**Wind-up dancing wire toy**

**Who and why**
- Gift and design shops want a small desk toy that dances on wire legs and holds up a card or photo.
- Buyers are adults who pick it up, wind it and watch it. The moving clockwork is part of the appeal and should be visible.

**What it must do**
- Rock and skip about on a smooth table for at least 10 seconds per winding.
- Be fully wound by two fingers in no more than eight turns.
- Survive fingers that keep pushing at the end of winding: 0.2 N·m at the key.
- Hold a card or photo of up to 3 g, at rest and while dancing.

**Limits**
- Stand ready to use in a gift box 150 mm high, 100 mm wide and 80 mm deep inside.
- Weigh no more than 40 g.
- No batteries.
- Indoor use. It must not scratch a polished table.

**Volume and cost**
- 50,000 a year.
- A cheap impulse gift: cost matters at every piece.

**Who makes it**
- A maker of small sheet-metal and wire goods.
- Its presses have no side action.
- Assembly is by hand at small bench presses, with no station for driving screws or curing glue.

## Design

**1. What has to move**

The toy must rock on its feet. At the 40 g limit it weighs 0.39 N. With feet about 26 mm either side of the middle, tipping it takes 0.39 × 26 = 10 N·mm.

- *Cranked legs* would do this, but each leg then needs a pivot and a link, and the wires can't simply be clamped to the body.
- *An off-centre weight spun above the body* needs no connection to the legs. I choose this.

Three steel plates, each 1.5 mm thick and 10 mm in outer radius, weigh about 5.2 g with their centre of mass about 3.7 mm off the shaft. At 1,350 rpm (141 rad/s) they pull with 0.0052 × 0.0037 × 141² = 0.38 N. They spin 69 mm above the table, so the rocking moment is 26 N·mm, over twice the need. One 4.5 mm plate would ask a 2.4 mm punch to pierce nearly twice its own diameter, so three thin ones share a die.

**2. Spring and winding**

A drum round the spring would keep its coils in, but it adds pieces and hides the works. I leave the drum out.

- Strip: extra-hard 301 stainless, 0.2 × 5 mm, about 610 mm long.
- Closed on the 3.8 mm core, the coils reach √(1.9² + 610 × 0.2/π) = 6.5 mm radius, which is 23 coils. Run down there are about 17, so it winds six turns.
- The rate is about 6.8 N·mm a turn. With a third of a turn of preload, full torque is 43 N·mm.
- Average stress is then 43/(5 × 0.2²/6) = 1,290 MPa, and more in the flatter parts of the outer coils. Each spring is wound solid once to preset it.

There is no stop: winding ends when the coils close.

**3. Gear train**

I plan on 25 rpm at the key arbor, so the train must step up about 54 times.

- *Two meshes* would need about 59 teeth on each wheel, 24 mm across at module 0.4.
- *Three meshes*, 46/8, 30/8 and 20/8, give 53.9 with a largest wheel of 19 mm.

The last mesh is a crown wheel, which turns the motion upright. Putting the weight on the arbor before it would save a mesh, but at 1/2.5 of the speed the pull falls to 0.06 N, which can't rock the toy.

The wheels are DC01 sheet and the pinions brass. Long wheel teeth stay in mesh when the load takes up the pivots' 0.1 mm play.

Torque at the weight is 43/53.9 = 0.8 N·mm before train losses. The weight overhangs its bearings, which carry about 1.2 N on the 2.0 mm journal and 0.8 N on the 1.2 mm pivot. At a friction coefficient of 0.15 they take 0.15 × (1.2 × 1.0 + 0.8 × 0.6) = 0.25 N·mm. This drag grows with speed and acts as the governor.

**4. Winding without driving the train**

A four-fingered spring disc on the arbor catches six round holes in the great wheel. Opposite fingers drop in together and the pairs alternate, so it holds every 30°. It needs no separate pawl, pivot or pawl spring.

**5. A frame open at the sides**

The frame is one 0.6 mm strip bent to a U, 37 mm tall and 12 mm wide. A 0.5 mm front plate closes it. The spring and the two largest wheels reach out of the open sides, where they can be seen.

- The upright shaft runs in the top flange and in a tab bent in from the rear wall. The window left behind shows the output pinion.
- The arbor's rear bearing is a collar drawn from the wall. Our die can't draw one on the front plate's boss, so a brass sleeve is riveted in there.
- The spring's tail hooks into a forked ear on the bottom flange. Fingers at 0.2 N·m pull it with 200/6.5 = 31 N. At the tip, 4.4 mm from the ear's root, that gives 31 × 4.4/(7 × 0.6²/6) = 325 MPa. Annealed sheet would yield, so the frame is quarter-hard DC01, good for about 330 MPa.

**6. Legs, arms and feet**

Four separate legs could twist in their clamps. Two U-shaped wires, each making a pair of legs, can't. A third wire makes both arms. All are 1.2 mm 301 spring wire, held by tabs curled from the front plate.

- The feet stand about 54 mm apart across the front and 58 mm from front to back.
- The arms lean out 26° and end in close-wound coils 10.8 mm across, which grip a card between their turns.
- A 3 g photo 150 mm long, held by one end in one claw, has its middle 86 mm outside the feet: 0.03 × 86 = 2.6 N·mm, against 7.6 N·mm from the toy's own weight.
- Soft TPE boots keep the wire ends off the table.

**7. Key**

The wing is 32 mm long and made in one blank with its stem, which closes to a square tube. It presses on a 2.5 mm square and clears the table by 18 mm as it turns.

**How each piece is made**

- Frame and front plate: progressive dies, nickel plated. The frame's two upright-shaft holes are drilled in line after bending, since bending would shift them.
- Wheels, washer, weight plates and click disc: compound dies. The crown's teeth are turned up in the same stroke.
- Winding arbor (C10C), weight shaft (23MnB4) and arbor sleeve (brass): headed from wire, so their diameters step from the wire's size.
- Pinions: turned and hobbed brass. Hubs: turned brass.
- Legs and arms: CNC wire former.
- Mainspring: notched, coiled, stress-relieved and preset.
- Boots: moulded straight, so the core pin pulls out. The toe bends them.
- Key: blanked, pressed to a trough, closed in a second die, broached and painted. Two dies stand in for side action.

Strip, wire, bar, TPE, paint and oil are bought. There are no bought mechanisms, cables or hoses.

**Order of assembly**

1. Stake the intermediate wheel to its pinion. Rivet the crown wheel to its hub and press in the crown pinion.
2. Slide washer, click disc and great wheel on the winding arbor, and press on the hub that retains them.
3. Press the weight plates on their shaft, with a pin through their holes to align them.
4. Hold the output pinion in the frame and press the weight shaft down through it, with an anvil under the lower bearing tab.
5. Lay the frame on its back. Put in the three level arbors, then the mainspring.
6. Rivet the sleeve into the front plate and clamp the wires. Lower the plate over the pivots and bend two lugs over it.
7. Press on the painted key, oil the bearings and spring, push on the boots, set the stance and run it.

For service, boots pull off and the bearings can be oiled from outside. The bent lugs aren't meant to be reopened.

**Check against the brief**

| Target | Verdict |
|---|---|
| 150 mm high | Met: 130 mm |
| 100 mm wide | Met: 86 mm over the claws |
| 80 mm deep | Met: about 66 mm over the boots |
| 40 g | Met by estimate without the side covers: about 30 g, which leaves them about 10 g |
| Eight turns or fewer | Met: six |
| 10 s of dancing | To be tested: six turns at 25 rpm last 14 s, but friction sets the speed. The bearings' 0.25 N·mm alone doesn't hold 0.8 N·mm to 25 rpm, so the train's losses must be worked out; if it runs down too soon, the weight must be heavier |
| 3 g card | It doesn't tip the toy at rest; the coils' grip and dancing with a card are to be tested |
| 0.2 N·m at the key | To be tested: the ear has almost no margin and may take a slight set. If it does, it must be made wider or the frame's strip harder |
| No scratching | Met at rest: only TPE touches the table. Not shown while dancing, since a fall would bring bare wire and the key down on it; if tests topple it, the feet must stand wider |
| Visible works, no batteries | Met |
| Low cost | Open: not costed. Pieces, dies, covers and bench time must be priced at 50,000 a year before release |

**Trade-offs I accept, but for the first two**

- The open spring and wheels can catch hair or a fingertip, and a spring that breaks can whip out. That is a miss, and the toy can't be released with it: a clear cover must close each open side, and be tested to hold such a spring. Still to be worked out are its shape, since the run-down spring stands 8.6 mm out of one side with a rear leg close below it, its wall, and a catch that needs no screws or glue and stays shut when the spring strikes. The model doesn't have these covers.
- The spring works near its limit, so its life needs testing. This stays open: the peak stress in its flatter parts must also be worked out, and the strip made thinner and longer if it is too high.
- The only brake is a finger on the weight.
- The plain bearings at 1,350 rpm depend on oil.

design.py (build123d, millimetres) builds the pieces and their assembly, and ends with product, the parts list, where each made piece names the folder of its shop programs. Its other words: bodies: what moves as one, the first standing still; joins: how the copies of a body hold; joints: a tree, each at 0 in the pose drawn; after: joints that move first; couples: gears, screws, belts and cables; springs: their two ends; order: each copy with the way it comes from, and how far; show: about six seconds of the product at work; along: threaded on before the wire is fixed; bends: pressed aside as the other moves; limbs: a latch, tab or flap that bends as part of its piece; carries: the load of its use; yearly: how many are made in a year; spec: the ratings, loads, sizes and flows of such a product; turn: leaves its place by turning; drives: what moves each axis; tools: tool points with their payload; tolerances: datums, sizes and fits that matter, by piece. Part 1 of 2:

FILE: design.py
"""A wind-up dancing wire toy: a spring motor spins an off-centre weight above four wire legs."""

from math import acos, atan2, cos, degrees, hypot, pi, radians, sin, sqrt, tan

from build123d import *


# Axes. Heights count from the winding arbor, depths (y) from the front face of the front plate's web.
ARBOR_HEIGHT = 34.6
KEY_ANGLE = 22
WIND_TURNS = 6
RUN_SPEED = 150  # degrees a second at the key, fully wound: friction at the weight's bearings sets it
SWAY = 2.5  # degrees that the arms whip with a card in a claw

# Train: 46/8, 30/8 and 20/8 step up 54 times.
PRESSURE_ANGLE = 20
SPUR_MODULE, SPUR_SHIFT = 0.4, 0.45
GREAT_TEETH, INTER_TEETH, PINION_TEETH = 46, 30, 8
WHEEL_ADDENDUM, WHEEL_DEDENDUM = 1.15, 1.05  # modules: long teeth stay in mesh when the load takes up the pivots' play
CROWN_MODULE, OUTPUT_SHIFT, CROWN_ADDENDUM = 0.5, 0.4, 1.1
CROWN_TEETH, OUTPUT_TEETH = 20, 8
PINION_D, OUTPUT_D = 4.2, 5.3
PINION_BACKLASH, WHEEL_BACKLASH, CROWN_BACKLASH = 0.04, 0.04, 0.16
CROWN_EASE = 0.1  # the crown's teeth stand short of full depth, since they enter the pinion askew
INTER_Z = SPUR_MODULE * (GREAT_TEETH + PINION_TEETH) / 2
CROWN_Z = INTER_Z + SPUR_MODULE * (INTER_TEETH + PINION_TEETH) / 2
SHAFT_Y = 9.0

# Fits
PLAY = 0.1  # running fits, on the diameter
FLOAT, ARBOR_FLOAT = 0.1, 0.15  # end float at each shoulder
TIGHT = 0.04  # seats that are also knurled or staked
KEY_TIGHT, REAMED_TIGHT, BOOT_TIGHT = 0.08, 0.02, 0.2  # plain press fits: twice what their processes scatter
LEAD = 0.2  # chamfers on turned ends

# Frame, and the front plate's sheet
FRAME_T, SHEET, BEND_R = 0.6, 0.5, 0.3
FRAME_MID_R, FRAME_OUT_R = BEND_R + FRAME_T / 2, BEND_R + FRAME_T
MID_R, OUT_R = BEND_R + SHEET / 2, BEND_R + SHEET
FRAME_W, FRAME_DEPTH, FRAME_TOP, FRAME_BOTTOM = 12.0, 11.1, 26.0, -11.0
WALL_Y = FRAME_DEPTH - FRAME_T
LUG_W, LUG_L, LUG_ANGLE, LUG_CORNER = 5.3, 1.7, 100, 0.8
LUG_SLOT_W, LUG_SLOT_L = 2.4, 0.8
TENON_X, TENON_W, TENON_L = 4.85, 1.1, 0.45  # at the bottom corners, they pass the spring's pull into the front plate
WINDOW_W = 5.2
BROW_ANGLE = 70  # the flange's bend runs on over the window, and backs the weight shaft's top bearing
STEP_W, STEP_TOP, STEP_NOSE, STEP_CORNER = 3.8, 21.6, 1.7, 1.2  # the weight shaft's lower bearing
RELIEF = 0.3
RIB_X, RIB_W, RIB_H, RIB_END = 4.0, 0.8, 0.25, 2.2  # on the rear wall
COLLAR_H = 0.8  # the arbor's rear bearing
PIVOT_HOLE, SHAFT_HOLE, STEP_HOLE, ARBOR_HOLE = 1.6, 2.1, 1.3, 3.2
EAR_ANGLE, EAR_L, EAR_W, EAR_ROOT, EAR_CORNER, PRONG_R = 55, 5.1, 7.0, 0.7, 0.3, 0.9  # a fork that holds the spring's tail
FORK_W, FORK_ROOT = 2.7, 1.8
FORK_MOUTH, BARB_L = 1.4, 0.9  # the tail's waist goes in edgewise, and lies under the barbs
LIP_END = 9.6  # the fork's root runs on as a lip, and stiffens the flange's edge

# Front plate
CHANNEL_W, WALL_H = 11.7, 0.9
WING_Y, WING_SPAN, WING_TOP, WING_BOTTOM, WING_CORNER = -2.0, 21.2, 17.2, -2.8, 1.3
FLANGE_W, FLANGE_Y, FLANGE_CORNER = 10.8, 3.0, 0.6
SLOT_W, SLOT_Y, SLOT_PLAY = 5.4, 1.0, 0.03
BOSS_D, BOSS_H, BOSS_HOLE = 7.2, 0.7, 4.1
OVER_TABS, OVER_TIP_R = ((19.6, 22.1), (-6.5, -4.2)), 0.9  # curl outward over the antenna and the rear legs
UNDER_TABS = {(23.6, FRAME_TOP): (200, 0.3), (-8.7, -7.0): (150, 0.2)}  # pass behind the same wires and curl inward: heights, curl
CORNER_TAB = (FRAME_BOTTOM, -9.2)  # holds the front legs in the channel
OVER_CURL, CORNER_CURL = (165, 1.0), (135, 0.2)  # degrees, straight tip
MID_HOOK_W, MID_HOOK_LIP, MID_WINDOW_W, MID_WINDOW_L = 1.6, 0.65, 2.7, 3.4

# Wires
WIRE, WIRE_R = 1.2, 1.5
CURL_R = (WIRE + SHEET) / 2
OUTER_X, OUTER_Y = CHANNEL_W / 2 + SHEET + WIRE / 2, WING_Y - WIRE / 2
INNER_X, INNER_Y = (CHANNEL_W - WIRE) / 2, -WIRE / 2
ANTENNA_BAR, ANTENNA_KINK, ARM_ANGLE, ARM_L = 17.9, 27.0, 26, 70.1
NECK_ANGLE, COIL_R, COIL_ANGLE, COIL_PITCH, COIL_TAIL = 48, 4.8, 690, WIRE + 0.02, 1.2  # close wound, to grip a card
FRONT_LEG = dict(x=INNER_X, y=INNER_Y, bar=-5.4, hip=-12.0, spread=-55, slope=22.5, roll=24)
REAR_LEG = dict(x=OUTER_X, y=OUTER_Y, bar=-2.8, hip=-9.8, spread=63, slope=23, roll=-17)
KNEE_ANGLE, KNEE_R, TOE_L = 90, 2.6, 3.8
BOOT_D, BOOT_SHANK, BOOT_MOUTH, BOOT_MOUTH_L, BOOT_EDGE = 3.9, 4.2, 2.0, 0.8, 0.4

# The collar on the boss is a sleeve that is riveted in, since the die draws no collar on a boss
SLEEVE_D, SLEEVE_OUT, SLEEVE_BORE, SLEEVE_FLANGE_D, SLEEVE_FLANGE_T = 4.4, 0.9, 3.3, 5.4, 0.4
SLEEVE_Y = SHEET - BOSS_H + SLEEVE_FLANGE_T

# Mainspring, run down. It closes up after a little more than a full winding.
SPRING_Y, SPRING_W = 1.5, 5.0
SPRING_T, SPRING_PLAY = 0.2, 0.15
COIL_WAY, KINK_R = -40, 1.5  # the coils spread this way, away from the ear
OUTER_COIL = ((-7.7, 4.6), (11.1, 5.5), (13.1, -5.4), (-6.1, -7.0))  # (x, z) where its quarters begin: an oval between the intermediate pinion and the flange
OPEN_COILS, INNER_COILS, INNER_PITCH = 6, 10, (0.32, 0.48)  # the inner coils' pitch on the ear's side and on the open side
TAIL_DIVE, DIVE_R, TAIL_L, TAIL_REST = 40, 1.0, 3.2, 1.3  # the tail's head lies inside the fork, and its straight rests on the barbs
WAIST_W, WAIST_R, WAIST_AT = 2.2, 2.0, 0.9
TANG_RUN, TANG_TURN, TANG_R, TANG_L = 0.55, 142, 4.5 * SPRING_T, 0.25  # the inner end runs off the arbor's core, and hooks into its slot

# Winding arbor, with what it carries from front to rear
SQUARE, SQUARE_R, ARBOR_FRONT, ARBOR_REAR = 2.5, 0.5, -12.0, 12.8
CORE_D, CORE_Y = 3.8, SLEEVE_Y + ARBOR_FLOAT
TANG_SLOT_W, TANG_SLOT_Y, TANG_SLOT_FLOOR, TANG_SLOT_MOUTH = 0.8, 0.66, 0.75, 1.25  # the tang lies against the driving wall
CLICK_SQUARE, HUB_BORE = 3.3, 3.2
WASHER_D, WASHER_T = 8.0, 0.6
# Opposite fingers catch together and the two pairs in turn, so the click holds every 30 degrees
CLICK_T, CLICK_HUB_D, CLICK_FINGERS, FINGER_W, FINGER_ARC, SPOKE_ARC, CLICK_CORNER = 0.25, 6.4, 4, 1.5, 48, 22, 0.9
TIP_ANGLE, TIP_R, TIP_L = 28, 1.0, 0.8  # the tip's edge meets the wheel at half its thickness
WASHER_Y = SPRING_Y + SPRING_W + SPRING_PLAY
CLICK_Y = WASHER_Y + WASHER_T
HUB_Y = CLICK_Y + CLICK_T
GREAT_T, WHEEL_T = 0.8, 0.5
GREAT_Y = HUB_Y + FLOAT / 2
GREAT_BORE, GREAT_HOLES, GREAT_HOLE_D, GREAT_HOLE_R = 5.0, 6, 3.1, 5.8  # the click's fingers drop into the holes
HUB_D, HUB_SEAT_L, HUB_L = 6.4, GREAT_T + FLOAT, WALL_Y - ARBOR_FLOAT - HUB_Y

# Key: one blank, its stem closed to a square tube
KEY_T, STEM_Y, STEM_L, KEY_SEAM = 1.0, -3.7, 8.4, 0.04
KEY_NECK = ((0, 90, 1.5), (1, 80, 1.4), (2, 55, 1.4), (3, 22, 1.8), (3.8, 1, 3.2))  # past the tube, wall angle, wall length
KEY_HOLE_Y, KEY_HOLE_PITCH, KEY_HOLE_D, KEY_END_R, KEY_BACK, KEY_WAIST = -23.5, 22.0, 4.2, 5.1, 8.2, 2.5

# Intermediate and crown arbors
PIVOT_D, PIVOT_OUT, SHOULDER_D, SHOULDER_L = PIVOT_HOLE - PLAY, 0.5, 2.1, 0.2
SHOULDER_FRONT, SHOULDER_REAR = SHEET + FLOAT, WALL_Y - FLOAT
FLUTED_D = 3.2  # beside the spring, the intermediate pinion's leaves are turned down to broad lands
INTER_Y, STUB_D, STUB_HEAD_D, STUB_HEAD_L = 9.2, 3.4, 3.8, 0.35
CROWN_SHOULDER = SHEET + FLOAT / 2  # the teeth push the crown forward: this shoulder sets their depth
CROWN_Y, CROWN_TOOTH_W, CROWN_BORE = 5.5, 0.85, 4.2
CROWN_HUB_D, CROWN_HUB_Y, CROWN_HUB_BORE = 5.2, 0.9, 2.0
CROWN_SHANK = CROWN_HUB_BORE + REAMED_TIGHT
RIVET_D, RIVET_L = 5.0, 0.35
CROWN_PINION_Y = CROWN_Y + WHEEL_T + RIVET_L

# Weight and its shaft
SHAFT_D, SHAFT_PIVOT_D, SHAFT_BOTTOM = SHAFT_HOLE - PLAY, STEP_HOLE - PLAY, 20.85
OUTPUT_SEAT_D, OUTPUT_BORE = 1.6, 1.55  # the seat's knurl passes the top bearing, and the pivot passes the pinion
OUTPUT_BOSS_D, OUTPUT_BOSS_L, OUTPUT_FLOAT = 2.8, 0.4, 0.3
OUTPUT_L, OUTPUT_Z = FRAME_TOP - FRAME_T - STEP_TOP - OUTPUT_FLOAT, STEP_TOP + FLOAT / 2
WEIGHT_Z, WEIGHT_T, WEIGHT_PLATES, WEIGHT_EDGE, WEIGHT_ANGLE = 32.5, 1.5, 3, 0.3, -37
WEIGHT_HUB_R, WEIGHT_R, LOBE_R, LOBE_ANGLE, NOTCH_R = 3.9, 10.0, 4.3, 42, 0.8
WEIGHT_HOLE_D, WEIGHT_HOLE_R = 2.4, 6.0  # a pin through it lines the plates up
SEAT_D, SEAT_OUT, HEAD_D, HEAD_L, DIMPLE_D, DIMPLE_L = 2.6, 0.4, 4.0, 1.1, 1.9, 0.3

BASE = (Align.CENTER, Align.CENTER, Align.MIN)


def polar(r, angle):
    return Vector(r * cos(radians(angle)), r * sin(radians(angle)))


def strip(start, heading, moves, t=SHEET):
    """The section of a bent strip. moves: a straight length, or (degrees to the left, radius of the middle line)."""
    at, sides = Vector(start), ([], [])
    for move in moves:
        if isinstance(move, tuple):
            turn, r = move
            left = 90 if turn > 0 else -90
            centre = at + polar(r, heading + left)
            stations = [(centre - polar(r, heading + turn * f + left), heading + turn * f) for f in (0, 0.5, 1)]
        else:
            stations = [(at, heading), (at + polar(move, heading), heading)]
        for edges, side in zip(sides, (90, -90)):
            points = [p + polar(t / 2, h + side) for p, h in stations]
            edges.append(Edge.make_three_point_arc(*points) if len(points) == 3 else Edge.make_line(*points))
        at, heading = stations[-1]
    ends = [Edge.make_line(sides[0][k] @ f, sides[1][k] @ f) for k, f in ((0, 0), (-1, 1))]
    face = Face(Wire([ends[0], *sides[0], ends[1], *sides[1][::-1]]))
    return face if face.normal_at().Z > 0 else -face


def curled(curl, way):
    return [(way * curl[0], CURL_R), curl[1]]


def developed(moves):
    """The length of such a strip's middle line."""
    return sum(radians(abs(m[0])) * m[1] if isinstance(m, tuple) else m for m in moves)


def flank(module, teeth, shift, backlash, tip_r, root_r):
    """(radius, degrees from the tooth's middle) up one involute flank."""
    alpha, pitch_r = radians(PRESSURE_ANGLE), module * teeth / 2
    base_r = pitch_r * cos(alpha)
    at_base = (module * (pi / 2 + 2 * shift * tan(alpha)) - backlash) / 2 / pitch_r + tan(alpha) - alpha
    low = max(root_r, base_r)
    radii = [low, low + 0.45 * (tip_r - low), tip_r]
    points = [(r, degrees(at_base - tan(acos(base_r / r)) + acos(base_r / r))) for r in radii]
    return [(root_r, points[0][1])] * (low > root_r) + points


def gear(teeth, side):
    """A toothed outline with one tooth on +x."""
    edges = []
    for k in range(teeth):
        middle, pitch = 360 * k / teeth, 360 / teeth
        up, down = ([polar(r, middle + way * a) for r, a in side] for way in (-1, 1))
        for points in (up, down):
            edges += [Edge.make_line(*points[:2])] * (len(points) > 3) + [Edge.make_three_point_arc(*points[-3:])]
        edges.append(Edge.make_three_point_arc(up[-1], polar(side[-1][0], middle), down[-1]))
        edges.append(Edge.make_three_point_arc(down[0], polar(side[0][0], middle + pitch / 2), polar(side[0][0], middle + pitch - side[0][1])))
    face = Face(Wire(edges))
    return face if face.normal_at().Z > 0 else -face


def wheel_flank(teeth):
    middle = SPUR_MODULE * (teeth / 2 - SPUR_SHIFT)
    return flank(SPUR_MODULE, teeth, -SPUR_SHIFT, WHEEL_BACKLASH, middle + WHEEL_ADDENDUM * SPUR_MODULE, middle - WHEEL_DEDENDUM * SPUR_MODULE)


def pinion_outline(module, teeth, shift, d):
    return gear(teeth, flank(module, teeth, shift, PINION_BACKLASH, d / 2, module * (teeth / 2 + shift - 1.25)))


def rounded_square(side):
    with BuildSketch(mode=Mode.PRIVATE) as square:
        RectangleRounded(side, side, SQUARE_R)
    return square.sketch


def half_section(points):
    """The sketch of a turned piece, from (diameter, z) points."""
    return Face(Wire.make_polygon([(d / 2, 0, z) for d, z in points]))


def wire_run(start, heading, toward, moves):
    """The middle line of a formed wire, and the frame (place, heading, toward) after each move."""
    at, heading, toward = Vector(start), Vector(heading), Vector(toward)
    edges, frames = [], []
    for word, size, *more in moves:
        if word == "FEED":
            edges.append(Edge.make_line(at, at + heading * size))
            at += heading * size
        elif word == "TURN":
            toward = toward.rotate(Axis((0, 0, 0), heading), size)
        else:
            r, pitch = (*more, 0)[:2]
            normal = heading.cross(toward)
            axis, centre = Axis((0, 0, 0), normal), at + toward * r
            steps = round(size / 15) if pitch else 2
            points = [centre - toward.rotate(axis, size * k / steps) * r + normal * (pitch * size / 360 * k / steps) for k in range(steps + 1)]
            leaves = heading.rotate(axis, size)
            along = [radians(size) * r * k / steps for k in range(steps + 1)]
            edges.append(Edge.make_spline(points, [heading, leaves], parameters=along, scale=False) if pitch else Edge.make_three_point_arc(*points))
            at, heading, toward = points[-1], leaves, toward.rotate(axis, size)
        frames.append((at, heading, toward))
    return edges, frames


def other_hand(moves):
    return [(m[0], -m[1]) if m[0] == "TURN" else (*m[:3], -m[3]) if len(m) > 3 else m for m in moves]


def whole_wire(middle, toward, half):
    """Start, heading, toward and moves from tip to tip, of a symmetric wire whose right half is given."""
    at, heading, side = wire_run(middle, (1, 0, 0), toward, half)[1][-1]
    return at, -heading, side, [*half[:0:-1], ("FEED", 2 * half[0][1]), *other_hand(half[1:])]


def setback(angle, r=WIRE_R):
    return r * tan(radians(angle / 2))


def antenna_wire():
    neck = COIL_R / sin(radians(NECK_ANGLE))
    half = [("FEED", OUTER_X - WIRE_R), ("BEND", 90, WIRE_R),
            ("FEED", ANTENNA_KINK - ANTENNA_BAR - WIRE_R - setback(ARM_ANGLE)), ("TURN", 180), ("BEND", ARM_ANGLE, WIRE_R),
            ("FEED", ARM_L - neck - setback(ARM_ANGLE) - setback(NECK_ANGLE)), ("TURN", 180), ("BEND", NECK_ANGLE, WIRE_R),
            ("FEED", neck * cos(radians(NECK_ANGLE)) - setback(NECK_ANGLE)), ("TURN", 180), ("BEND", COIL_ANGLE, COIL_R, COIL_PITCH),
            ("FEED", COIL_TAIL)]
    return whole_wire((0, OUTER_Y, ANTENNA_BAR), (0, 0, 1), half)


def leg_wire(x, y, bar, hip, spread, slope, roll):
    """A U with two legs, just long enough to set their boots on the table."""
    def half(length):
        return [("FEED", x - WIRE_R), ("BEND", 90, WIRE_R), ("FEED", bar - hip - WIRE_R - setback(90 - slope)),
                ("TURN", (360 - spread) % 360 - 180), ("BEND", 90 - slope, WIRE_R), ("FEED", length),
                ("TURN", roll % 360 - 180), ("BEND", KNEE_ANGLE, KNEE_R), ("FEED", TOE_L)]
    toe = wire_run((0, y, bar), (1, 0, 0), (0, 0, -1), half(1))[1][-1][0]
    return whole_wire((0, y, bar), (0, 0, -1), half(1 + (toe.Z + ARBOR_HEIGHT - BOOT_D / 2) / sin(radians(slope))))


def boot_places(leg):
    frames = wire_run(*leg_wire(**leg))[1]
    (at_1, heading_1, toward_1), (at_2, heading_2, toward_2) = frames[1], frames[-3]
    return [Plane(at, heading, heading.cross(toward)).location for at, heading, toward in ((at_1, -heading_1, toward_1), (at_2, heading_2, toward_2))]


def formed_wire(start, heading, toward, moves):
    with BuildPart() as wire:
        with BuildSketch(Plane(start, z_dir=heading)):
            Circle(WIRE / 2)
        sweep(path=Wire(wire_run(start, heading, toward, moves)[0]))
        chamfer(wire.faces().filter_by(GeomType.PLANE).edges(), LEAD)
    return wire.part


def make_antenna():
    return formed_wire(*antenna_wire())


def make_front_legs():
    return formed_wire(*leg_wire(**FRONT_LEG))


def make_rear_legs():
    return formed_wire(*leg_wire(**REAR_LEG))


def boot_line(fitted):
    """The boot is moulded straight, and takes its bend from the toe that it is pushed over."""
    bent = [("FEED", BOOT_SHANK), ("BEND", KNEE_ANGLE, KNEE_R), ("FEED", TOE_L)]
    straight = [("FEED", developed([BOOT_SHANK, (KNEE_ANGLE, KNEE_R), TOE_L]))]
    return Wire(wire_run((-BOOT_SHANK, 0, 0), (1, 0, 0), (0, 1, 0), bent if fitted else straight)[0])


def boot_body(fitted):
    line = boot_line(fitted)
    with BuildPart() as body:
        with BuildSketch(Plane.YZ.offset(-BOOT_SHANK)):
            Circle(BOOT_D / 2)
        sweep(path=line)
        with BuildSketch(Plane(line @ 1, line % 1, (0, 0, 1))):
            Circle(BOOT_D / 2)
            Rectangle(BOOT_D, BOOT_D, align=(Align.MIN, Align.MIN), mode=Mode.INTERSECT)
        revolve(axis=Axis(line @ 1, line % 1))
        fillet(body.faces().sort_by(Axis.X)[0].edges(), BOOT_EDGE)
    return body.part


def boot_bore(fitted):
    with BuildPart() as bore:
        with BuildSketch(Plane.YZ.offset(-BOOT_SHANK)):
            Circle((WIRE - BOOT_TIGHT) / 2)  # stretches over the wire
        sweep(path=boot_line(fitted))
        with Locations(Plane.YZ.offset(-BOOT_SHANK)):
            Cone(BOOT_MOUTH / 2, (WIRE - BOOT_TIGHT) / 2, BOOT_MOUTH_L, align=BASE)
    return bore.part


def make_boot(fitted=True):
    with BuildPart() as boot:
        add(boot_body(fitted))
        add(boot_bore(fitted), mode=Mode.SUBTRACT)
    return boot.part


LUG_MOVES = [SHEET, (LUG_ANGLE, FRAME_MID_R), LUG_L]
SPRING_MIDDLE = SPRING_Y + SPRING_W / 2
EAR_FRONT = SPRING_MIDDLE - EAR_W / 2
EAR_START = Vector(-FRAME_W / 2, FRAME_BOTTOM + FRAME_OUT_R) + polar(FRAME_OUT_R, 270 - EAR_ANGLE)  # on its outer face, as (x, z)
FRAME_MIDDLE, FRAME_H = (FRAME_TOP + FRAME_BOTTOM) / 2, FRAME_TOP - FRAME_BOTTOM
RIB_L = FRAME_H - 2 * RIB_END


def fork_side():
    """One prong, from the fork's root round its tip: (along the ear, from its middle, corner radius)."""
    barb = EAR_L - BARB_L
    return [(FORK_ROOT, FORK_W / 2, PRONG_R), (barb, FORK_W / 2, EAR_CORNER), (barb, FORK_MOUTH / 2, EAR_CORNER),
            (EAR_L, FORK_MOUTH / 2, EAR_CORNER), (EAR_L, EAR_W / 2, PRONG_R)]


def make_frame(closed=True):
    """Rear wall, two flanges with lugs, the spring's ear and the step bearing. closed: the lugs are bent over."""
    flange = FRAME_DEPTH - FRAME_OUT_R - SHEET
    with BuildPart() as lug:
        with BuildSketch(Plane.YZ):
            add(strip((SHEET, (FRAME_H - FRAME_T) / 2), 180, LUG_MOVES if closed else [developed(LUG_MOVES)], FRAME_T))
        extrude(amount=LUG_W / 2, both=True)
        tip = lug.faces().sort_by(Axis.Z if closed else Axis.Y)[0]
        fillet(tip.edges().sort_by(SortBy.LENGTH)[:2], LUG_CORNER)
        with Locations((0, -LUG_SLOT_L / 2, FRAME_H / 2)):
            Box(LUG_SLOT_W, LUG_SLOT_L, 2.2 * FRAME_T, mode=Mode.SUBTRACT)
    with BuildPart() as frame:
        with BuildSketch(Plane.YZ):
            add(strip((SHEET, FRAME_BOTTOM + FRAME_T / 2), 0, [flange, (90, FRAME_MID_R), FRAME_H - 2 * FRAME_OUT_R, (90, FRAME_MID_R), flange], FRAME_T))
        extrude(amount=FRAME_W / 2, both=True)
        with Locations(Pos(0, 0, FRAME_MIDDLE), Pos(0, 0, FRAME_MIDDLE) * Rot(0, 180, 0)):
            add(lug.part)
        with Locations((-TENON_X, SHEET, FRAME_BOTTOM), (TENON_X, SHEET, FRAME_BOTTOM)):
            Box(TENON_W, TENON_L, FRAME_T, align=(Align.CENTER, Align.MAX, Align.MIN))
        # Two ribs, pressed inward.
        for y, mode in ((WALL_Y, Mode.ADD), (FRAME_DEPTH, Mode.SUBTRACT)):
            with BuildSketch(Plane.XZ.offset(-y)):
                with Locations((-RIB_X, FRAME_MIDDLE), (RIB_X, FRAME_MIDDLE)):
                    RectangleRounded(RIB_W + 2 * RIB_H, RIB_L + 2 * RIB_H, RIB_H + RIB_W * 0.4)
            extrude(amount=RIB_H, taper=45, mode=mode)
        # The window, the brow over it, and the step that is bent in from it.
        step_root = STEP_TOP - FRAME_OUT_R
        with Locations((0, WALL_Y - BEND_R, step_root - RELIEF)):
            Box(WINDOW_W, FRAME_OUT_R, FRAME_H, align=(Align.CENTER, Align.MIN, Align.MIN), mode=Mode.SUBTRACT)
        with BuildSketch(Plane.YZ):
            add(strip((WALL_Y - BEND_R, FRAME_TOP - FRAME_T / 2), 0, [(-BROW_ANGLE, FRAME_MID_R)], FRAME_T))
        extrude(amount=WINDOW_W / 2, both=True)
        with BuildSketch(Plane.YZ):
            add(strip((WALL_Y + FRAME_T / 2, step_root - RELIEF), 90, [RELIEF, (90, FRAME_MID_R), WALL_Y - BEND_R - SHAFT_Y + STEP_NOSE], FRAME_T))
        extrude(amount=STEP_W / 2, both=True)
        fillet(frame.edges().filter_by(Axis.Z).filter_by(lambda e: abs(e.center().Y - SHAFT_Y + STEP_NOSE) < 0.01), STEP_CORNER)
        for z, hole in ((step_root, STEP_HOLE), (STEP_TOP, SHAFT_HOLE)):
            with Locations((0, SHAFT_Y, z)):
                Cylinder(hole / 2, FRAME_H, align=BASE, mode=Mode.SUBTRACT)
        # The forked ear, on a lip.
        with BuildSketch(Plane.XZ.offset(-EAR_FRONT)):
            add(strip((-FRAME_W / 2, FRAME_BOTTOM + FRAME_T / 2), 180, [(-EAR_ANGLE, FRAME_MID_R), EAR_ROOT], FRAME_T))
        extrude(amount=EAR_FRONT - LIP_END)
        along = polar(1, 180 - EAR_ANGLE)
        with BuildSketch(Plane((EAR_START.X, SPRING_MIDDLE, EAR_START.Y), (along.X, 0, along.Y), (along.Y, 0, -along.X))) as fork:
            Polygon((EAR_ROOT, 0), (FORK_ROOT, 0), *[corner[:2] for corner in fork_side()], (EAR_ROOT, EAR_W / 2), align=None)
            for x, y, r in fork_side():
                fillet(fork.vertices().sort_by_distance((x, y))[0], r)
            mirror(about=Plane.XZ)
        extrude(amount=FRAME_T)
        # The arbor's collar and the pivot holes.
        with BuildSketch(Plane.XZ.offset(-FRAME_DEPTH)):
            Circle((ARBOR_HOLE + FRAME_T) / 2)
        extrude(amount=-COLLAR_H)
        with BuildSketch(Plane.XZ.offset(-WALL_Y)):
            Circle(ARBOR_HOLE / 2)
            with Locations((0, INTER_Z), (0, CROWN_Z)):
                Circle(PIVOT_HOLE / 2)
        extrude(amount=-FRAME_T - COLLAR_H, mode=Mode.SUBTRACT)
    return frame.part


WEB_HALF = CHANNEL_W / 2 - BEND_R
WALL_L = -WING_Y - OUT_R - BEND_R  # the straight between web and wing
WING_L = (WING_SPAN - CHANNEL_W) / 2 - OUT_R
FLANGE_L = FLANGE_Y - OUT_R
NOTCH_W = TENON_W + 2 * PLAY
FLANGES = ((FRAME_TOP, 1, FLANGE_W), (FRAME_BOTTOM, -1, 2 * TENON_X - NOTCH_W))  # height, side, width
UPTURN_R, MID_HOOK_R = WIRE - BEND_R - SHEET / 2, WIRE / 2
UPTURN = [SHEET, (-90, UPTURN_R)]
MID_HOOK_Z = FRONT_LEG["bar"] - CURL_R + MID_HOOK_R  # where the hook leaves the web


def tab_moves(curl, way, closed):
    """A tab's end: curled round the wire, or standing open."""
    return curled(curl, way) if closed else [developed(curled(curl, way))]


def under_tab(curl, closed):
    """Behind the wire and round it. Open, it stands up beside the wire."""
    moves = [WIRE / 2 - BEND_R, *curled(curl, -1)]
    return moves if closed else [*UPTURN, developed(moves) - developed(UPTURN)]


def make_front_plate(closed=True):
    """A hat section with wings, a boss, and tabs for the wires. closed: the tabs are curled."""
    step_out = [WALL_L, (90, MID_R)]
    low_end = min(UNDER_TABS)[0]
    sections = [((low_end, FRAME_TOP), [WALL_H - BEND_R]), ((FRAME_BOTTOM, low_end), [-INNER_Y - BEND_R]),
                ((WING_BOTTOM, WING_TOP), [*step_out, WING_L]),
                *[(span, [*step_out, *under_tab(curl, closed)]) for span, curl in UNDER_TABS.items()],
                (CORNER_TAB, [-INNER_Y - BEND_R, *tab_moves(CORNER_CURL, -1, closed)])]
    with BuildPart() as plate:
        for (low, high), moves in sections:
            with BuildSketch(Plane.XY.offset(low)):
                add(strip((0, SHEET / 2), 0, [WEB_HALF, (-90, MID_R), *moves]))
            extrude(amount=high - low)
        fillet(plate.edges().filter_by(Axis.Y).group_by(Axis.X)[-1], WING_CORNER)
        for low, high in OVER_TABS:
            with BuildSketch(Plane.XY.offset(low)):
                add(strip((0, SHEET / 2), 0, [WEB_HALF, (-90, MID_R), -OUTER_Y - BEND_R, *tab_moves(OVER_CURL, 1, closed)]))
            extrude(amount=high - low)
            tip = plate.faces(Select.LAST).filter_by(lambda f: abs(f.area - SHEET * (high - low)) < 0.001).sort_by(Axis.X)[-1]
            fillet(tip.edges().sort_by(SortBy.LENGTH)[:2], OVER_TIP_R)
        mirror(about=Plane.YZ)
        # Flanges over the frame's, with the slots for its lugs.
        for z, way, width in FLANGES:
            with BuildSketch(Plane.YZ):
                add(strip((SHEET / 2, z), 90 * way, [(-90 * way, MID_R), FLANGE_L]))
            extrude(amount=width / 2, both=True)
            with Locations((0, SLOT_Y / 2, z + way * (1 - FRAME_T - SLOT_PLAY))):
                Box(SLOT_W, SLOT_Y, 2, mode=Mode.SUBTRACT)
        fillet(plate.edges().filter_by(Axis.Z).group_by(Axis.Y)[-1], FLANGE_CORNER)
        with Locations((-TENON_X, 0, FRAME_BOTTOM), (TENON_X, 0, FRAME_BOTTOM)):
            Box(NOTCH_W, SHEET, FRAME_T + SLOT_PLAY, align=(Align.CENTER, Align.MIN, Align.MIN), mode=Mode.SUBTRACT)
        # The hook under the middle of the front legs' bar.
        with Locations((0, 0, MID_HOOK_Z + RELIEF)):
            Box(MID_WINDOW_W, SHEET, MID_WINDOW_L + RELIEF, align=(Align.CENTER, Align.MIN, Align.MAX), mode=Mode.SUBTRACT)
        with BuildSketch(Plane.YZ):
            add(strip((SHEET / 2, MID_HOOK_Z + RELIEF), -90, [RELIEF, (-90, MID_HOOK_R), SHEET, (-90, MID_HOOK_R), MID_HOOK_LIP]))
        extrude(amount=MID_HOOK_W / 2, both=True)
        # The boss and the bearing holes.
        for y, mode in ((0, Mode.ADD), (SHEET, Mode.SUBTRACT)):
            with Locations(Plane.XZ.offset(-y)):
                Cone(BOSS_D / 2 + BOSS_H, BOSS_D / 2, BOSS_H, align=BASE, mode=mode)
        with BuildSketch(Plane.XZ.offset(-SHEET)):
            Circle(BOSS_HOLE / 2)
            with Locations((0, INTER_Z), (0, CROWN_Z)):
                Circle(PIVOT_HOLE / 2)
        extrude(amount=SHEET + BOSS_H, mode=Mode.SUBTRACT)
    return plate.part


def sleeve_profile(riveted=True):
    """From the flange forward. Riveting swells the collar that stands out of the boss."""
    neck, face = BOSS_HOLE + TIGHT, SLEEVE_FLANGE_T + SHEET
    length = face + SLEEVE_OUT * (1 if riveted else round((SLEEVE_D**2 - SLEEVE_BORE**2) / (neck**2 - SLEEVE_BORE**2), 1))
    collar = [(neck, face), (SLEEVE_D, face), (SLEEVE_D, length - LEAD), (SLEEVE_D - 2 * LEAD, length)] if riveted else [(neck, length - LEAD), (neck - 2 * LEAD, length)]
    return [(SLEEVE_BORE + LEAD / 2, 0), (SLEEVE_FLANGE_D, 0), (SLEEVE_FLANGE_D, SLEEVE_FLANGE_T), (neck, SLEEVE_FLANGE_T), *collar, (SLEEVE_BORE, length), (SLEEVE_BORE, LEAD / 4)]


def make_arbor_sleeve(riveted=True):
    with BuildPart() as sleeve:
        revolve(half_section(sleeve_profile(riveted)))
    return sleeve.part


def two_arcs(reach, heading, turn):
    """Two tangent arcs that each turn right through half of turn, and end at reach."""
    a, b = (polar(2 * sin(radians(turn / 4)), heading - turn * f) for f in (1 / 4, 3 / 4))
    return [(-turn / 2, reach.cross(b).Z / a.cross(b).Z), (-turn / 2, a.cross(reach).Z / a.cross(b).Z)]


EYE_R, EYE_WRAP = (CORE_D + SPRING_T) / 2, 270 + COIL_WAY + KEY_ANGLE - TANG_TURN
TAIL_HEADING = 180 - EAR_ANGLE + TAIL_DIVE
BARB = EAR_START + polar(EAR_L - BARB_L, 180 - EAR_ANGLE) + polar(SPRING_T / 2, 270 - EAR_ANGLE)  # where the tail leaves the ear's outer face
DIVE = BARB + polar(DIVE_R, 90 - EAR_ANGLE) + polar(DIVE_R, TAIL_HEADING + 90)
WAIST = DIVE - polar(WAIST_AT - DIVE_R * radians(TAIL_DIVE) / 2, TAIL_HEADING)


def spring_line():
    """Start, heading and moves of the mainspring: its head in the fork, then a spiral of tangent arcs down to its tang in the arbor."""
    near, far = ([EYE_R + pitch * k for k in range(INNER_COILS, -1, -1)] for pitch in INNER_PITCH)
    halves = [r for k in range(INNER_COILS) for r in ((near[k] + far[k]) / 2, (far[k] + near[k + 1]) / 2)]
    # The open coils step evenly from the outer oval to the first of the inner coils.
    way, across = polar(1, COIL_WAY), polar(1, COIL_WAY + 90)
    inner = [-way * near[0], way * (far[0] - halves[0]) + across * halves[0], way * far[0], way * (far[0] - halves[1]) - across * halves[1]]
    quarters = [Vector(p) + (q - Vector(p)) * k / OPEN_COILS for k in range(OPEN_COILS) for p, q in zip(OUTER_COIL, inner)] + inner[:1]
    kink = BARB + polar(TAIL_REST, 180 - EAR_ANGLE) + polar(KINK_R, 90 - EAR_ANGLE) - Vector(KINK_R, 0)
    moves = [TAIL_L, (-TAIL_DIVE, DIVE_R), TAIL_REST, (EAR_ANGLE - 90, KINK_R), *two_arcs(quarters[0] - kink, 90, -COIL_WAY)]
    for k, (start, end) in enumerate(zip(quarters, quarters[1:])):
        moves += two_arcs(end - start, COIL_WAY + 90 - 90 * k, 90)
    return DIVE - polar(TAIL_L, TAIL_HEADING), TAIL_HEADING, [*moves, *[(-180, r) for r in halves], (-EYE_WRAP, EYE_R), TANG_RUN, (-TANG_TURN, TANG_R), TANG_L]


def make_mainspring():
    with BuildPart() as spring:
        with BuildSketch():
            add(strip(*spring_line(), SPRING_T))
        extrude(amount=SPRING_W / 2, both=True)
        with BuildSketch(Plane(WAIST, (0, 0, 1), polar(1, TAIL_HEADING + 90))):
            with GridLocations(WAIST_W + 2 * WAIST_R, 0, 2, 1):
                Circle(WAIST_R)
        extrude(amount=WAIST_R / 4, both=True, mode=Mode.SUBTRACT)
    return spring.part


ARBOR_TIP_D, ARBOR_TIP_L = 2.2, 0.5
FRONT_JOURNAL, REAR_JOURNAL, HUB_SHANK = SLEEVE_BORE - PLAY, ARBOR_HOLE - PLAY, HUB_BORE + TIGHT
TANG_BEND = polar(EYE_R - TANG_R, 90 - TANG_TURN) + polar(TANG_RUN, 180 - TANG_TURN)  # its centre
CLICK_SEAT = WASHER_Y, HUB_Y - FLOAT / 2  # it ends just short, so that the hub clamps click and washer


def arbor_profile():
    """Key's shoulder, front journal, core, click's seat, hub's seat, rear journal."""
    seat_end = HUB_Y + HUB_L - LEAD
    return [(0, ARBOR_FRONT), (ARBOR_TIP_D, ARBOR_FRONT), (FRONT_JOURNAL, ARBOR_FRONT + ARBOR_TIP_L), (FRONT_JOURNAL, CORE_Y),
            (CORE_D - LEAD, CORE_Y), (CORE_D, CORE_Y + 2 * LEAD), (CORE_D, CLICK_SEAT[1]), (HUB_SHANK, CLICK_SEAT[1]), (HUB_SHANK, seat_end - LEAD),
            (REAR_JOURNAL, seat_end), (REAR_JOURNAL, ARBOR_REAR - ARBOR_TIP_L), (ARBOR_TIP_D, ARBOR_REAR), (0, ARBOR_REAR)]


def make_winding_arbor(slotted=True):
    """slotted: with the slot for the spring's tang, its mouth chamfered to take the tang's bend."""
    with BuildPart() as arbor:
        revolve(half_section(arbor_profile()))
        for (start, end), side in (((ARBOR_FRONT, STEM_Y), SQUARE), (CLICK_SEAT, CLICK_SQUARE)):
            with BuildSketch(Plane.XY.offset(start)):
                Circle(CORE_D)
                add(rounded_square(side), mode=Mode.SUBTRACT)
            extrude(amount=end - start, mode=Mode.SUBTRACT)
        if slotted:
            for x, taper in ((TANG_SLOT_FLOOR, 0), (TANG_SLOT_MOUTH, -45)):
                with BuildSketch(Plane.YZ.offset(x)):
                    with Locations((TANG_SLOT_Y, SPRING_MIDDLE)):
                        SlotCenterToCenter(SPRING_W, TANG_SLOT_W, rotation=90)
                extrude(amount=CORE_D / 2, taper=taper, mode=Mode.SUBTRACT)
    return arbor.part


def hub_profile():
    seat, edge = GREAT_BORE - PLAY, LEAD / 2
    return [(HUB_BORE + 2 * LEAD, 0), (seat - 2 * edge, 0), (seat, edge), (seat, HUB_SEAT_L), (HUB_D, HUB_SEAT_L),
            (HUB_D, HUB_L - edge), (HUB_D - 2 * edge, HUB_L), (HUB_BORE, HUB_L), (HUB_BORE, LEAD)]


def make_wheel_hub():
    with BuildPart() as hub:
        revolve(half_section(hub_profile()))
    return hub.part


CLICK_HOLE = CLICK_SQUARE + PLAY / 2


def make_spring_washer():
    with BuildPart() as washer:
        Cylinder(WASHER_D / 2, WASHER_T, align=BASE)
        extrude(rounded_square(CLICK_HOLE), WASHER_T, mode=Mode.SUBTRACT)
    return washer.part


def click_outline(tip=0.0):
    """The flat of the click disc, up to the bends of its fingers, or with straight tips of that length."""
    inner, outer = GREAT_HOLE_R - FINGER_W / 2, GREAT_HOLE_R + FINGER_W / 2
    root = FINGER_ARC + SPOKE_ARC
    with BuildSketch(mode=Mode.PRIVATE) as finger:
        with BuildLine():
            CenterArc((0, 0), outer, 0, root)
            CenterArc((0, 0), inner, 0, FINGER_ARC)
            Line((inner, 0), (outer, 0))
            Polyline(polar(outer, root), (0, 0), polar(inner, FINGER_ARC))
        make_face()
    with BuildSketch(mode=Mode.PRIVATE) as flat:
        Circle(CLICK_HUB_D / 2)
        with PolarLocations(0, CLICK_FINGERS):
            add(finger.sketch)
        fillet(flat.vertices().filter_by(lambda v: abs(sin(CLICK_FINGERS * atan2(v.Y, v.X) / 2)) > 0.01), CLICK_CORNER)
        if tip:
            with PolarLocations(GREAT_HOLE_R, CLICK_FINGERS):
                Rectangle(FINGER_W, tip, align=(Align.CENTER, Align.MAX))
    return flat.sketch


def make_click_disc():
    with BuildPart() as tip:
        with BuildSketch(Plane.YZ.offset(GREAT_HOLE_R)):
            add(strip((0, CLICK_T / 2), 180, [(-TIP_ANGLE, TIP_R + CLICK_T / 2), TIP_L], CLICK_T))
        extrude(amount=FINGER_W / 2, both=True)
    with BuildPart() as disc:
        extrude(click_outline(), CLICK_T, dir=(0, 0, 1))
        with PolarLocations(0, CLICK_FINGERS):
            add(tip.part)
        extrude(rounded_square(CLICK_HOLE), CLICK_T, mode=Mode.SUBTRACT)
    return disc.part


GREAT_PHASE = 90  # a tooth points up at the intermediate pinion
HOLE_PHASE = (KEY_ANGLE + 1 + GREAT_PHASE) % (360 / GREAT_HOLES)  # two fingers lie in holes, and two press on the wheel's face


def make_great_wheel():
    with BuildPart() as wheel:
        with BuildSketch():
            add(gear(GREAT_TEETH, wheel_flank(GREAT_TEETH)))
            Circle(GREAT_BORE / 2, mode=Mode.SUBTRACT)
            with PolarLocations(GREAT_HOLE_R, GREAT_HOLES, HOLE_PHASE):
                Circle(GREAT_HOLE_D / 2, mode=Mode.SUBTRACT)
        extrude(amount=GREAT_T)
    return wheel.part


def make_intermediate_wheel():
    with BuildPart() as wheel:
        with BuildSketch():
            add(gear(INTER_TEETH, wheel_flank(INTER_TEETH)))
            Circle((STUB_D - TIGHT) / 2, mode=Mode.SUBTRACT)
        extrude(amount=WHEEL_T)
    return wheel.part


def pivoted(middle):
    """An arbor's profile from tip to tip, with these (diameter, y) points from its front shoulder on."""
    front, rear = -PIVOT_OUT, FRAME_DEPTH + PIVOT_OUT
    return [(0, front), (PIVOT_D - 3 * LEAD, front), (PIVOT_D, front + 1.5 * LEAD), (PIVOT_D, middle[0][1]), *middle,
            (SHOULDER_D, SHOULDER_REAR), (PIVOT_D, SHOULDER_REAR), (PIVOT_D, rear - 1.5 * LEAD), (PIVOT_D - 3 * LEAD, rear), (0, rear)]


def pinion(profile, module, teeth, shift, d):
    with BuildPart() as part:
        revolve(half_section(profile))
        extrude(pinion_outline(module, teeth, shift, d + 0.01), 2 * FRAME_DEPTH, both=True, mode=Mode.INTERSECT)
    return part.part


def intermediate_profile(staked=True):
    front, rear = SHOULDER_FRONT + SHOULDER_L, INTER_Y + WHEEL_T
    end = [(STUB_D, rear), (STUB_HEAD_D, rear), (STUB_HEAD_D, rear + STUB_HEAD_L), (SHOULDER_D, rear + STUB_HEAD_L)] if staked else [(STUB_D, rear + STUB_HEAD_L + FLOAT), (SHOULDER_D, rear + STUB_HEAD_L + FLOAT)]
    return pivoted([(SHOULDER_D, SHOULDER_FRONT), (SHOULDER_D, front), (FLUTED_D, front), (FLUTED_D, CLICK_Y),
                    (PINION_D, CLICK_Y), (PINION_D, INTER_Y), (STUB_D, INTER_Y), *end])


def make_intermediate_pinion(staked=True):
    return pinion(intermediate_profile(staked), SPUR_MODULE, PINION_TEETH, SPUR_SHIFT, PINION_D)


def crown_pinion_profile():
    shank, rear = CROWN_SHANK, SHOULDER_REAR - SHOULDER_L
    return pivoted([(shank - PLAY, CROWN_SHOULDER), (shank, CROWN_SHOULDER + LEAD), (shank, CROWN_PINION_Y), (PINION_D, CROWN_PINION_Y), (PINION_D, rear), (SHOULDER_D, rear)])


def make_crown_pinion():
    return pinion(crown_pinion_profile(), SPUR_MODULE, PINION_TEETH, SPUR_SHIFT, PINION_D)


def crown_hub_profile(riveted=True):
    seat, spigot = CROWN_Y - CROWN_HUB_Y, CROWN_BORE + TIGHT
    head = seat + WHEEL_T
    tail = head + RIVET_L * (RIVET_D**2 - CROWN_HUB_BORE**2) / (spigot**2 - CROWN_HUB_BORE**2)
    end = [(spigot, head), (RIVET_D, head), (RIVET_D, head + RIVET_L)] if riveted else [(spigot, round(tail, 2))]
    return [(CROWN_HUB_BORE, 0), (CROWN_HUB_D - 2 * LEAD, 0), (CROWN_HUB_D, LEAD), (CROWN_HUB_D, seat), (spigot, seat), *end, (CROWN_HUB_BORE, end[-1][1])]


def make_crown_hub(riveted=True):
    with BuildPart() as hub:
        revolve(half_section(crown_hub_profile(riveted)))
    return hub.part


CROWN_R = CROWN_MODULE * CROWN_TEETH / 2
CROWN_DISC_R = CROWN_R - MID_R - 0.1  # the gaps run a little past the bends
CROWN_H = SHAFT_Y - CROWN_MODULE * (OUTPUT_TEETH / 2 + OUTPUT_SHIFT - CROWN_ADDENDUM) - CROWN_EASE - CROWN_Y
CROWN_TIP_W = CROWN_MODULE * (pi / 2 - 2 * CROWN_ADDENDUM * tan(radians(PRESSURE_ANGLE))) - CROWN_BACKLASH
CROWN_FLANK = (CROWN_TOOTH_W - CROWN_TIP_W) / 2 / tan(radians(PRESSURE_ANGLE))


def make_crown_wheel():
    with BuildPart() as tooth:
        with BuildSketch(Plane.XZ):
            add(strip((CROWN_R - MID_R - WHEEL_T, WHEEL_T / 2), 0, [WHEEL_T, (90, MID_R), CROWN_H - OUT_R], WHEEL_T))
        extrude(amount=CROWN_TOOTH_W / 2, both=True)
        with BuildSketch(Plane.YZ):
            half, tip = CROWN_TOOTH_W / 2, CROWN_TIP_W / 2
            Polygon((half, 0), (half, CROWN_H - CROWN_FLANK), (tip, CROWN_H), (-tip, CROWN_H), (-half, CROWN_H - CROWN_FLANK), (-half, 0), align=None)
        extrude(amount=2 * CROWN_R, mode=Mode.INTERSECT)
    with BuildPart() as wheel:
        Cylinder(CROWN_DISC_R, WHEEL_T, align=BASE)
        with PolarLocations(0, CROWN_TEETH):
            add(tooth.part)
        Cylinder(CROWN_BORE / 2, WHEEL_T, align=BASE, mode=Mode.SUBTRACT)
    return wheel.part


def output_profile():
    """A boss at each end keeps the teeth off the frame."""
    low, high = OUTPUT_BOSS_L, OUTPUT_L - OUTPUT_BOSS_L
    return [(OUTPUT_BORE, 0), (OUTPUT_BOSS_D, 0), (OUTPUT_BOSS_D, low), (OUTPUT_D, low), (OUTPUT_D, high), (OUTPUT_BOSS_D, high),
            (OUTPUT_BOSS_D, OUTPUT_L), (OUTPUT_BORE + LEAD / 2, OUTPUT_L), (OUTPUT_BORE, OUTPUT_L - LEAD / 4)]


def make_output_pinion():
    return pinion(output_profile(), CROWN_MODULE, OUTPUT_TEETH, OUTPUT_SHIFT, OUTPUT_D)


def shaft_profile():
    """Lower pivot, the pinion's seat and its shoulder, top journal, the weight's seat, head."""
    pinion, seat = OUTPUT_Z - SHAFT_BOTTOM, WEIGHT_Z - SEAT_OUT - SHAFT_BOTTOM
    head = WEIGHT_Z + WEIGHT_PLATES * WEIGHT_T - SHAFT_BOTTOM
    top = head + HEAD_L
    return [(0, 0), (SHAFT_PIVOT_D - 1.5 * LEAD, 0), (SHAFT_PIVOT_D, 0.75 * LEAD), (SHAFT_PIVOT_D, pinion + LEAD), (OUTPUT_SEAT_D, pinion + 3 * LEAD),
            (OUTPUT_SEAT_D, pinion + OUTPUT_L), (SHAFT_D, pinion + OUTPUT_L), (SHAFT_D, seat - LEAD), (SEAT_D, seat + LEAD / 2), (SEAT_D, head), (HEAD_D, head),
            (HEAD_D, top - LEAD), (HEAD_D - 2 * LEAD, top), (DIMPLE_D, top), (DIMPLE_D - 2 * DIMPLE_L, top - DIMPLE_L), (0, top - DIMPLE_L)]


def make_weight_shaft():
    with BuildPart() as shaft:
        revolve(half_section(shaft_profile()))
    return shaft.part


def weight_outline():
    lobes = [polar(WEIGHT_R - LOBE_R, 90 + way * LOBE_ANGLE) for way in (-1, 1)]
    rim = [polar(WEIGHT_R, 90 + way * LOBE_ANGLE) for way in (-1, 0, 1)]
    with BuildSketch(mode=Mode.PRIVATE) as fan:
        with BuildLine():
            ThreePointArc(*rim)
            Polyline(rim[-1], (0, 0), rim[0])
        make_face()
        Circle(WEIGHT_HUB_R)
        with Locations(*lobes):
            Circle(LOBE_R)
        fillet(fan.vertices().filter_by(lambda v: abs(hypot(v.X, v.Y) - WEIGHT_HUB_R) < 0.01 and abs(v.Y) > 1e-6), NOTCH_R)
    return fan.sketch


def make_weight_plate():
    with BuildPart() as plate:
        extrude(weight_outline(), WEIGHT_T, dir=(0, 0, 1))
        fillet(plate.faces().filter_by(Plane.XY).edges(), WEIGHT_EDGE)
        Cylinder((SEAT_D - TIGHT) / 2, WEIGHT_T, align=BASE, mode=Mode.SUBTRACT)
        with Locations((0, WEIGHT_HOLE_R)):
            Cylinder(WEIGHT_HOLE_D / 2, WEIGHT_T, align=BASE, mode=Mode.SUBTRACT)
    return plate.part


KEY_BORE = SQUARE - KEY_TIGHT  # broached, and left bare of paint; the seam lets the stem spring over the arbor
KEY_FLAT = KEY_BORE - 2 * SQUARE_R
KEY_CORNER = (90, SQUARE_R + KEY_T / 2)
KEY_HALF = [KEY_FLAT / 2, KEY_CORNER, KEY_FLAT, KEY_CORNER, (KEY_FLAT - KEY_SEAM) / 2]  # round the stem, from the middle of its floor to the seam

def key_wing():
    """The wing's outline: x runs from the stem's mouth outward."""
    x, y = STEM_Y - KEY_HOLE_Y, KEY_HOLE_PITCH / 2
    back_r = (KEY_BACK**2 + y**2 - KEY_END_R**2) / (2 * (KEY_BACK - KEY_END_R))
    waist_r = (KEY_WAIST**2 + y**2 - KEY_END_R**2) / (2 * (KEY_END_R - KEY_WAIST))
    end = Vector(x, y)
    back = end + (end - Vector(x - KEY_BACK + back_r, 0)).normalized() * KEY_END_R
    waist = end + (Vector(x + KEY_WAIST + waist_r, 0) - end).normalized() * KEY_END_R
    with BuildSketch(mode=Mode.PRIVATE) as wing:
        with BuildLine():
            ThreePointArc(back, (x - KEY_BACK, 0), (back.X, -back.Y))
            ThreePointArc(waist, (x + KEY_WAIST, 0), (waist.X, -waist.Y))
            for way in (1, -1):
                ThreePointArc((back.X, way * back.Y), (x, way * (y + KEY_END_R)), (waist.X, way * waist.Y))
        make_face()
    return wing.sketch


def trough_bend(angle):
    """Centre and middle radius of the trough's right-hand bend, where its wall stands at angle."""
    r = (SQUARE_R + KEY_T / 2) * 90 / angle
    return Vector(KEY_FLAT / 2, r - (KEY_BORE + KEY_T) / 2), r


def key_section(x, angle, lip):
    """The stem's trough at x: its walls stand at angle, and run on straight for lip."""
    centre, r = trough_bend(angle)
    edge, wall = centre + polar(r, angle - 90) + polar(lip, angle), [(angle, r), lip]
    return Plane.YZ.offset(x) * strip((-edge.X, edge.Y), -angle, [*wall[::-1], KEY_FLAT, *wall], KEY_T)


def make_key():
    """One blank: the wing runs into a trough, whose walls close to a square tube and meet at a seam."""
    with BuildPart() as key:
        with BuildSketch(Plane.YZ):
            add(strip((0, -(KEY_BORE + KEY_T) / 2), 0, KEY_HALF, KEY_T))
            mirror(about=Plane.YZ)
        extrude(amount=STEM_L)
        loft([key_section(STEM_L + x, angle, lip) for x, angle, lip in KEY_NECK])
        with BuildSketch(Plane.XY.offset(-KEY_BORE / 2 - KEY_T)):
            add(key_wing())
            Rectangle(2 * (STEM_L + KEY_NECK[-1][0]), 2 * KEY_HOLE_PITCH, mode=Mode.SUBTRACT)
            with Locations((STEM_Y - KEY_HOLE_Y, KEY_HOLE_PITCH / 2), (STEM_Y - KEY_HOLE_Y, -KEY_HOLE_PITCH / 2)):
                Circle(KEY_HOLE_D / 2, mode=Mode.SUBTRACT)
        extrude(amount=KEY_T)
    return key.part


BODY = Pos(0, 0, ARBOR_HEIGHT)


def on_arbor(y, z=0, angle=0):
    """A place on a level axis: the piece's z points to the rear, and angle is clockwise from the front."""
    return BODY * Pos(0, y, z) * Rot(-90, 0, 0) * Rot(0, 0, angle)


def on_shaft(z, angle=0):
    return BODY * Pos(0, SHAFT_Y, z) * Rot(0, 0, angle)


PINION_PHASE = 90 + 180 / PINION_TEETH  # a gap faces the wheel below


def at_axis(y, z):
    return [0, y, ARBOR_HEIGHT + z]


def made(name, material, finish, **more):
    return name, {"folder": name.lower().replace(" ", "_"), "material": material, "finish": finish, **more}


if __name__ == "__main__":
    boot, weight_plate = make_boot(), make_weight_plate()
    assembly = Compound(children=[
        BODY * make_frame(),  # Frame-1
        BODY * make_front_plate(),  # Front plate-1
        BODY * make_antenna(),  # Antenna-1
        BODY * make_front_legs(),  # Front legs-1
        BODY * make_rear_legs(),  # Rear legs-1
        *[BODY * place * boot for leg in (FRONT_LEG, REAR_LEG) for place in boot_places(leg)],  # Boot
        BODY * Location((0, SPRING_MIDDLE, 0), (90, 0, 0)) * make_mainspring(),  # Mainspring-1
        on_arbor(0, 0, KEY_ANGLE) * make_winding_arbor(),  # Winding arbor-1
        on_arbor(SLEEVE_Y) * Rot(180, 0, 0) * make_arbor_sleeve(),  # Arbor sleeve-1
        on_arbor(WASHER_Y, 0, KEY_ANGLE) * make_spring_washer(),  # Spring washer-1
        on_arbor(CLICK_Y, 0, KEY_ANGLE) * make_click_disc(),  # Click disc-1
        on_arbor(HUB_Y, 0, KEY_ANGLE) * make_wheel_hub(),  # Wheel hub-1
        on_arbor(STEM_Y, 0, KEY_ANGLE) * Rot(0, 90, 0) * make_key(),  # Key-1
        on_arbor(GREAT_Y, 0, -GREAT_PHASE) * make_great_wheel(),  # Great wheel-1
        on_arbor(0, INTER_Z, PINION_PHASE) * make_intermediate_pinion(),  # Intermediate pinion-1
        on_arbor(INTER_Y, INTER_Z, -90) * make_intermediate_wheel(),  # Intermediate wheel-1
        on_arbor(0, CROWN_Z, PINION_PHASE) * make_crown_pinion(),  # Crown pinion-1
        on_arbor(CROWN_HUB_Y, CROWN_Z) * make_crown_hub(),  # Crown hub-1
        on_arbor(CROWN_Y, CROWN_Z, -90) * make_crown_wheel(),  # Crown wheel-1
        on_shaft(OUTPUT_Z, -90 + 180 / OUTPUT_TEETH) * make_output_pinion(),  # Output pinion-1
        on_shaft(SHAFT_BOTTOM) * make_weight_shaft(),  # Weight shaft-1
        *[on_shaft(WEIGHT_Z + k * WEIGHT_T, WEIGHT_ANGLE) * weight_plate for k in range(WEIGHT_PLATES)],  # Weight plate
    ])

NICKEL, ZINC, BRASS, STAINLESS = "nickel", "zinc steel", "brass", "stainless steel"
FRONT, REAR, UP, DOWN = [0, -1, 0], [0, 1, 0], [0, 0, 1], [0, 0, -1]
TANG = (on_arbor(SPRING_MIDDLE, 0, KEY_ANGLE) * Pos(TANG_BEND + (0, TANG_R))).position
CLAW = Vector(OUTER_X, ARBOR_HEIGHT + ANTENNA_KINK) + polar(ARM_L, 90 - ARM_ANGLE)
ARMS, ARM_ROOT = {"left arm": -1, "right arm": 1}, FRAME_TOP + RELIEF
WINDING, SHAKES, SHAKE_SECONDS = 360 * WIND_TURNS, 12, 0.3
STEP_UP = GREAT_TEETH * INTER_TEETH * CROWN_TEETH / (PINION_TEETH**2 * OUTPUT_TEETH)

product = {
    "name": "Wind-up dancing wire toy",
    "yearly": 50000,
    "pieces": dict([
        made("Frame", "steel DC01", NICKEL, set=True),  # quarter-hard strip, C390
        made("Front plate", "steel DC01", NICKEL, set=True),
        made("Antenna", "stainless spring steel 301", STAINLESS, flexible=True),
        made("Front legs", "stainless spring steel 301", STAINLESS, flexible=True),
        made("Rear legs", "stainless spring steel 301", STAINLESS, flexible=True),
        made("Boot", "TPE", "#1b86e0 plastic", set=True),
        made("Mainspring", "stainless spring steel 301", STAINLESS, flexible=True),  # extra-hard strip, C1900
        made("Winding arbor", "cold-heading steel C10C", NICKEL),
        made("Arbor sleeve", "brass C260", NICKEL, set=True),
        made("Spring washer", "steel DC01", ZINC),
        made("Click disc", "stainless spring steel 301", STAINLESS, flexible=True),
        made("Wheel hub", "brass C360", BRASS),
        made("Key", "steel DC01", "#94dc70 paint"),
        made("Great wheel", "steel DC01", ZINC),
        made("Intermediate pinion", "brass C260", BRASS, set=True),
        made("Intermediate wheel", "steel DC01", ZINC),
        made("Crown pinion", "brass C360", BRASS),
        made("Crown hub", "brass C260", BRASS, set=True),
        made("Crown wheel", "steel DC01", ZINC),
        made("Output pinion", "brass C360", BRASS),
        made("Weight shaft", "bolt steel 23MnB4", NICKEL),
        made("Weight plate", "steel DC01", NICKEL),
    ]),
    "bodies": {
        "frame": ["Frame-1", "Front plate-1", "Arbor sleeve-1"],
        "great wheel": ["Great wheel-1"],
        "winding arbor": ["Winding arbor-1", "Spring washer-1", "Click disc-1", "Wheel hub-1", "Key-1"],
        "intermediate arbor": ["Intermediate pinion-1", "Intermediate wheel-1"],
        "crown arbor": ["Crown pinion-1", "Crown hub-1", "Crown wheel-1"],
        "weight": ["Weight shaft-1", "Output pinion-1", "Weight plate-1", "Weight plate-2", "Weight plate-3"],
    },
    "joins": [
        ["Frame-1", "Front plate-1", "stake"],  # two lugs, bent over
        *[["Front plate-1", wire, "crimp"] for wire in ("Antenna-1", "Front legs-1", "Rear legs-1")],
        ["Boot-1", "Front legs-1", "press"], ["Boot-2", "Front legs-1", "press"], ["Boot-3", "Rear legs-1", "press"], ["Boot-4", "Rear legs-1", "press"],
        ["Arbor sleeve-1", "Front plate-1", "stake"],
        *[[piece, "Winding arbor-1", "press"] for piece in ("Wheel hub-1", "Key-1")],
        ["Intermediate pinion-1", "Intermediate wheel-1", "stake"],
        ["Crown hub-1", "Crown wheel-1", "stake"],
        ["Crown hub-1", "Crown pinion-1", "press"],
        *[[piece, "Weight shaft-1", "press"] for piece in ("Output pinion-1", "Weight plate-1", "Weight plate-2", "Weight plate-3")],
    ],
    "joints": [
        # Both turn one way without end, and the spring holds their difference within one winding. The ranges are one cycle
        {"name": "run", "type": "hinge", "on": "frame", "moves": "great wheel", "at": at_axis(GREAT_Y, 0), "axis": FRONT, "range": [0, WINDING], "after": {"wind": WINDING}},
        {"name": "wind", "type": "hinge", "on": "great wheel", "moves": "winding arbor", "at": at_axis(GREAT_Y, 0), "axis": REAR, "range": [0, WINDING]},
        {"name": "intermediate", "type": "hinge", "on": "frame", "moves": "intermediate arbor", "at": at_axis(INTER_Y, INTER_Z), "axis": FRONT},
        {"name": "crown", "type": "hinge", "on": "frame", "moves": "crown arbor", "at": at_axis(CROWN_Y, CROWN_Z), "axis": FRONT},
        {"name": "weight", "type": "hinge", "on": "frame", "moves": "weight", "at": at_axis(SHAFT_Y, FRAME_TOP), "axis": UP},
    ],
    "couples": [
        {"follows": "intermediate", "drive": "run", "ratio": -GREAT_TEETH / PINION_TEETH, "between": ["Intermediate pinion-1", "Great wheel-1"]},
        {"follows": "crown", "drive": "intermediate", "ratio": -INTER_TEETH / PINION_TEETH, "between": ["Crown pinion-1", "Intermediate wheel-1"]},
        {"follows": "weight", "drive": "crown", "ratio": -CROWN_TEETH / OUTPUT_TEETH, "between": ["Output pinion-1", "Crown wheel-1"]},
    ],
    # Clockwork only: no supply, cables, boards, sensors or brake. A finger on the weight stops it.
    "drives": [{"joint": "run", "by": ["Mainspring-1", "Great wheel-1"], "rated": 0.02, "peak": 0.04, "speed": RUN_SPEED}],  # through arbor and click
    "tools": [{"on": "Antenna-1", "at": [way * CLAW.X, OUTER_Y, CLAW.Y], "payload_kg": 0.003} for way in ARMS.values()],
    "carries": [{"on": ["Antenna-1"], "newtons": 0.03}],  # a card
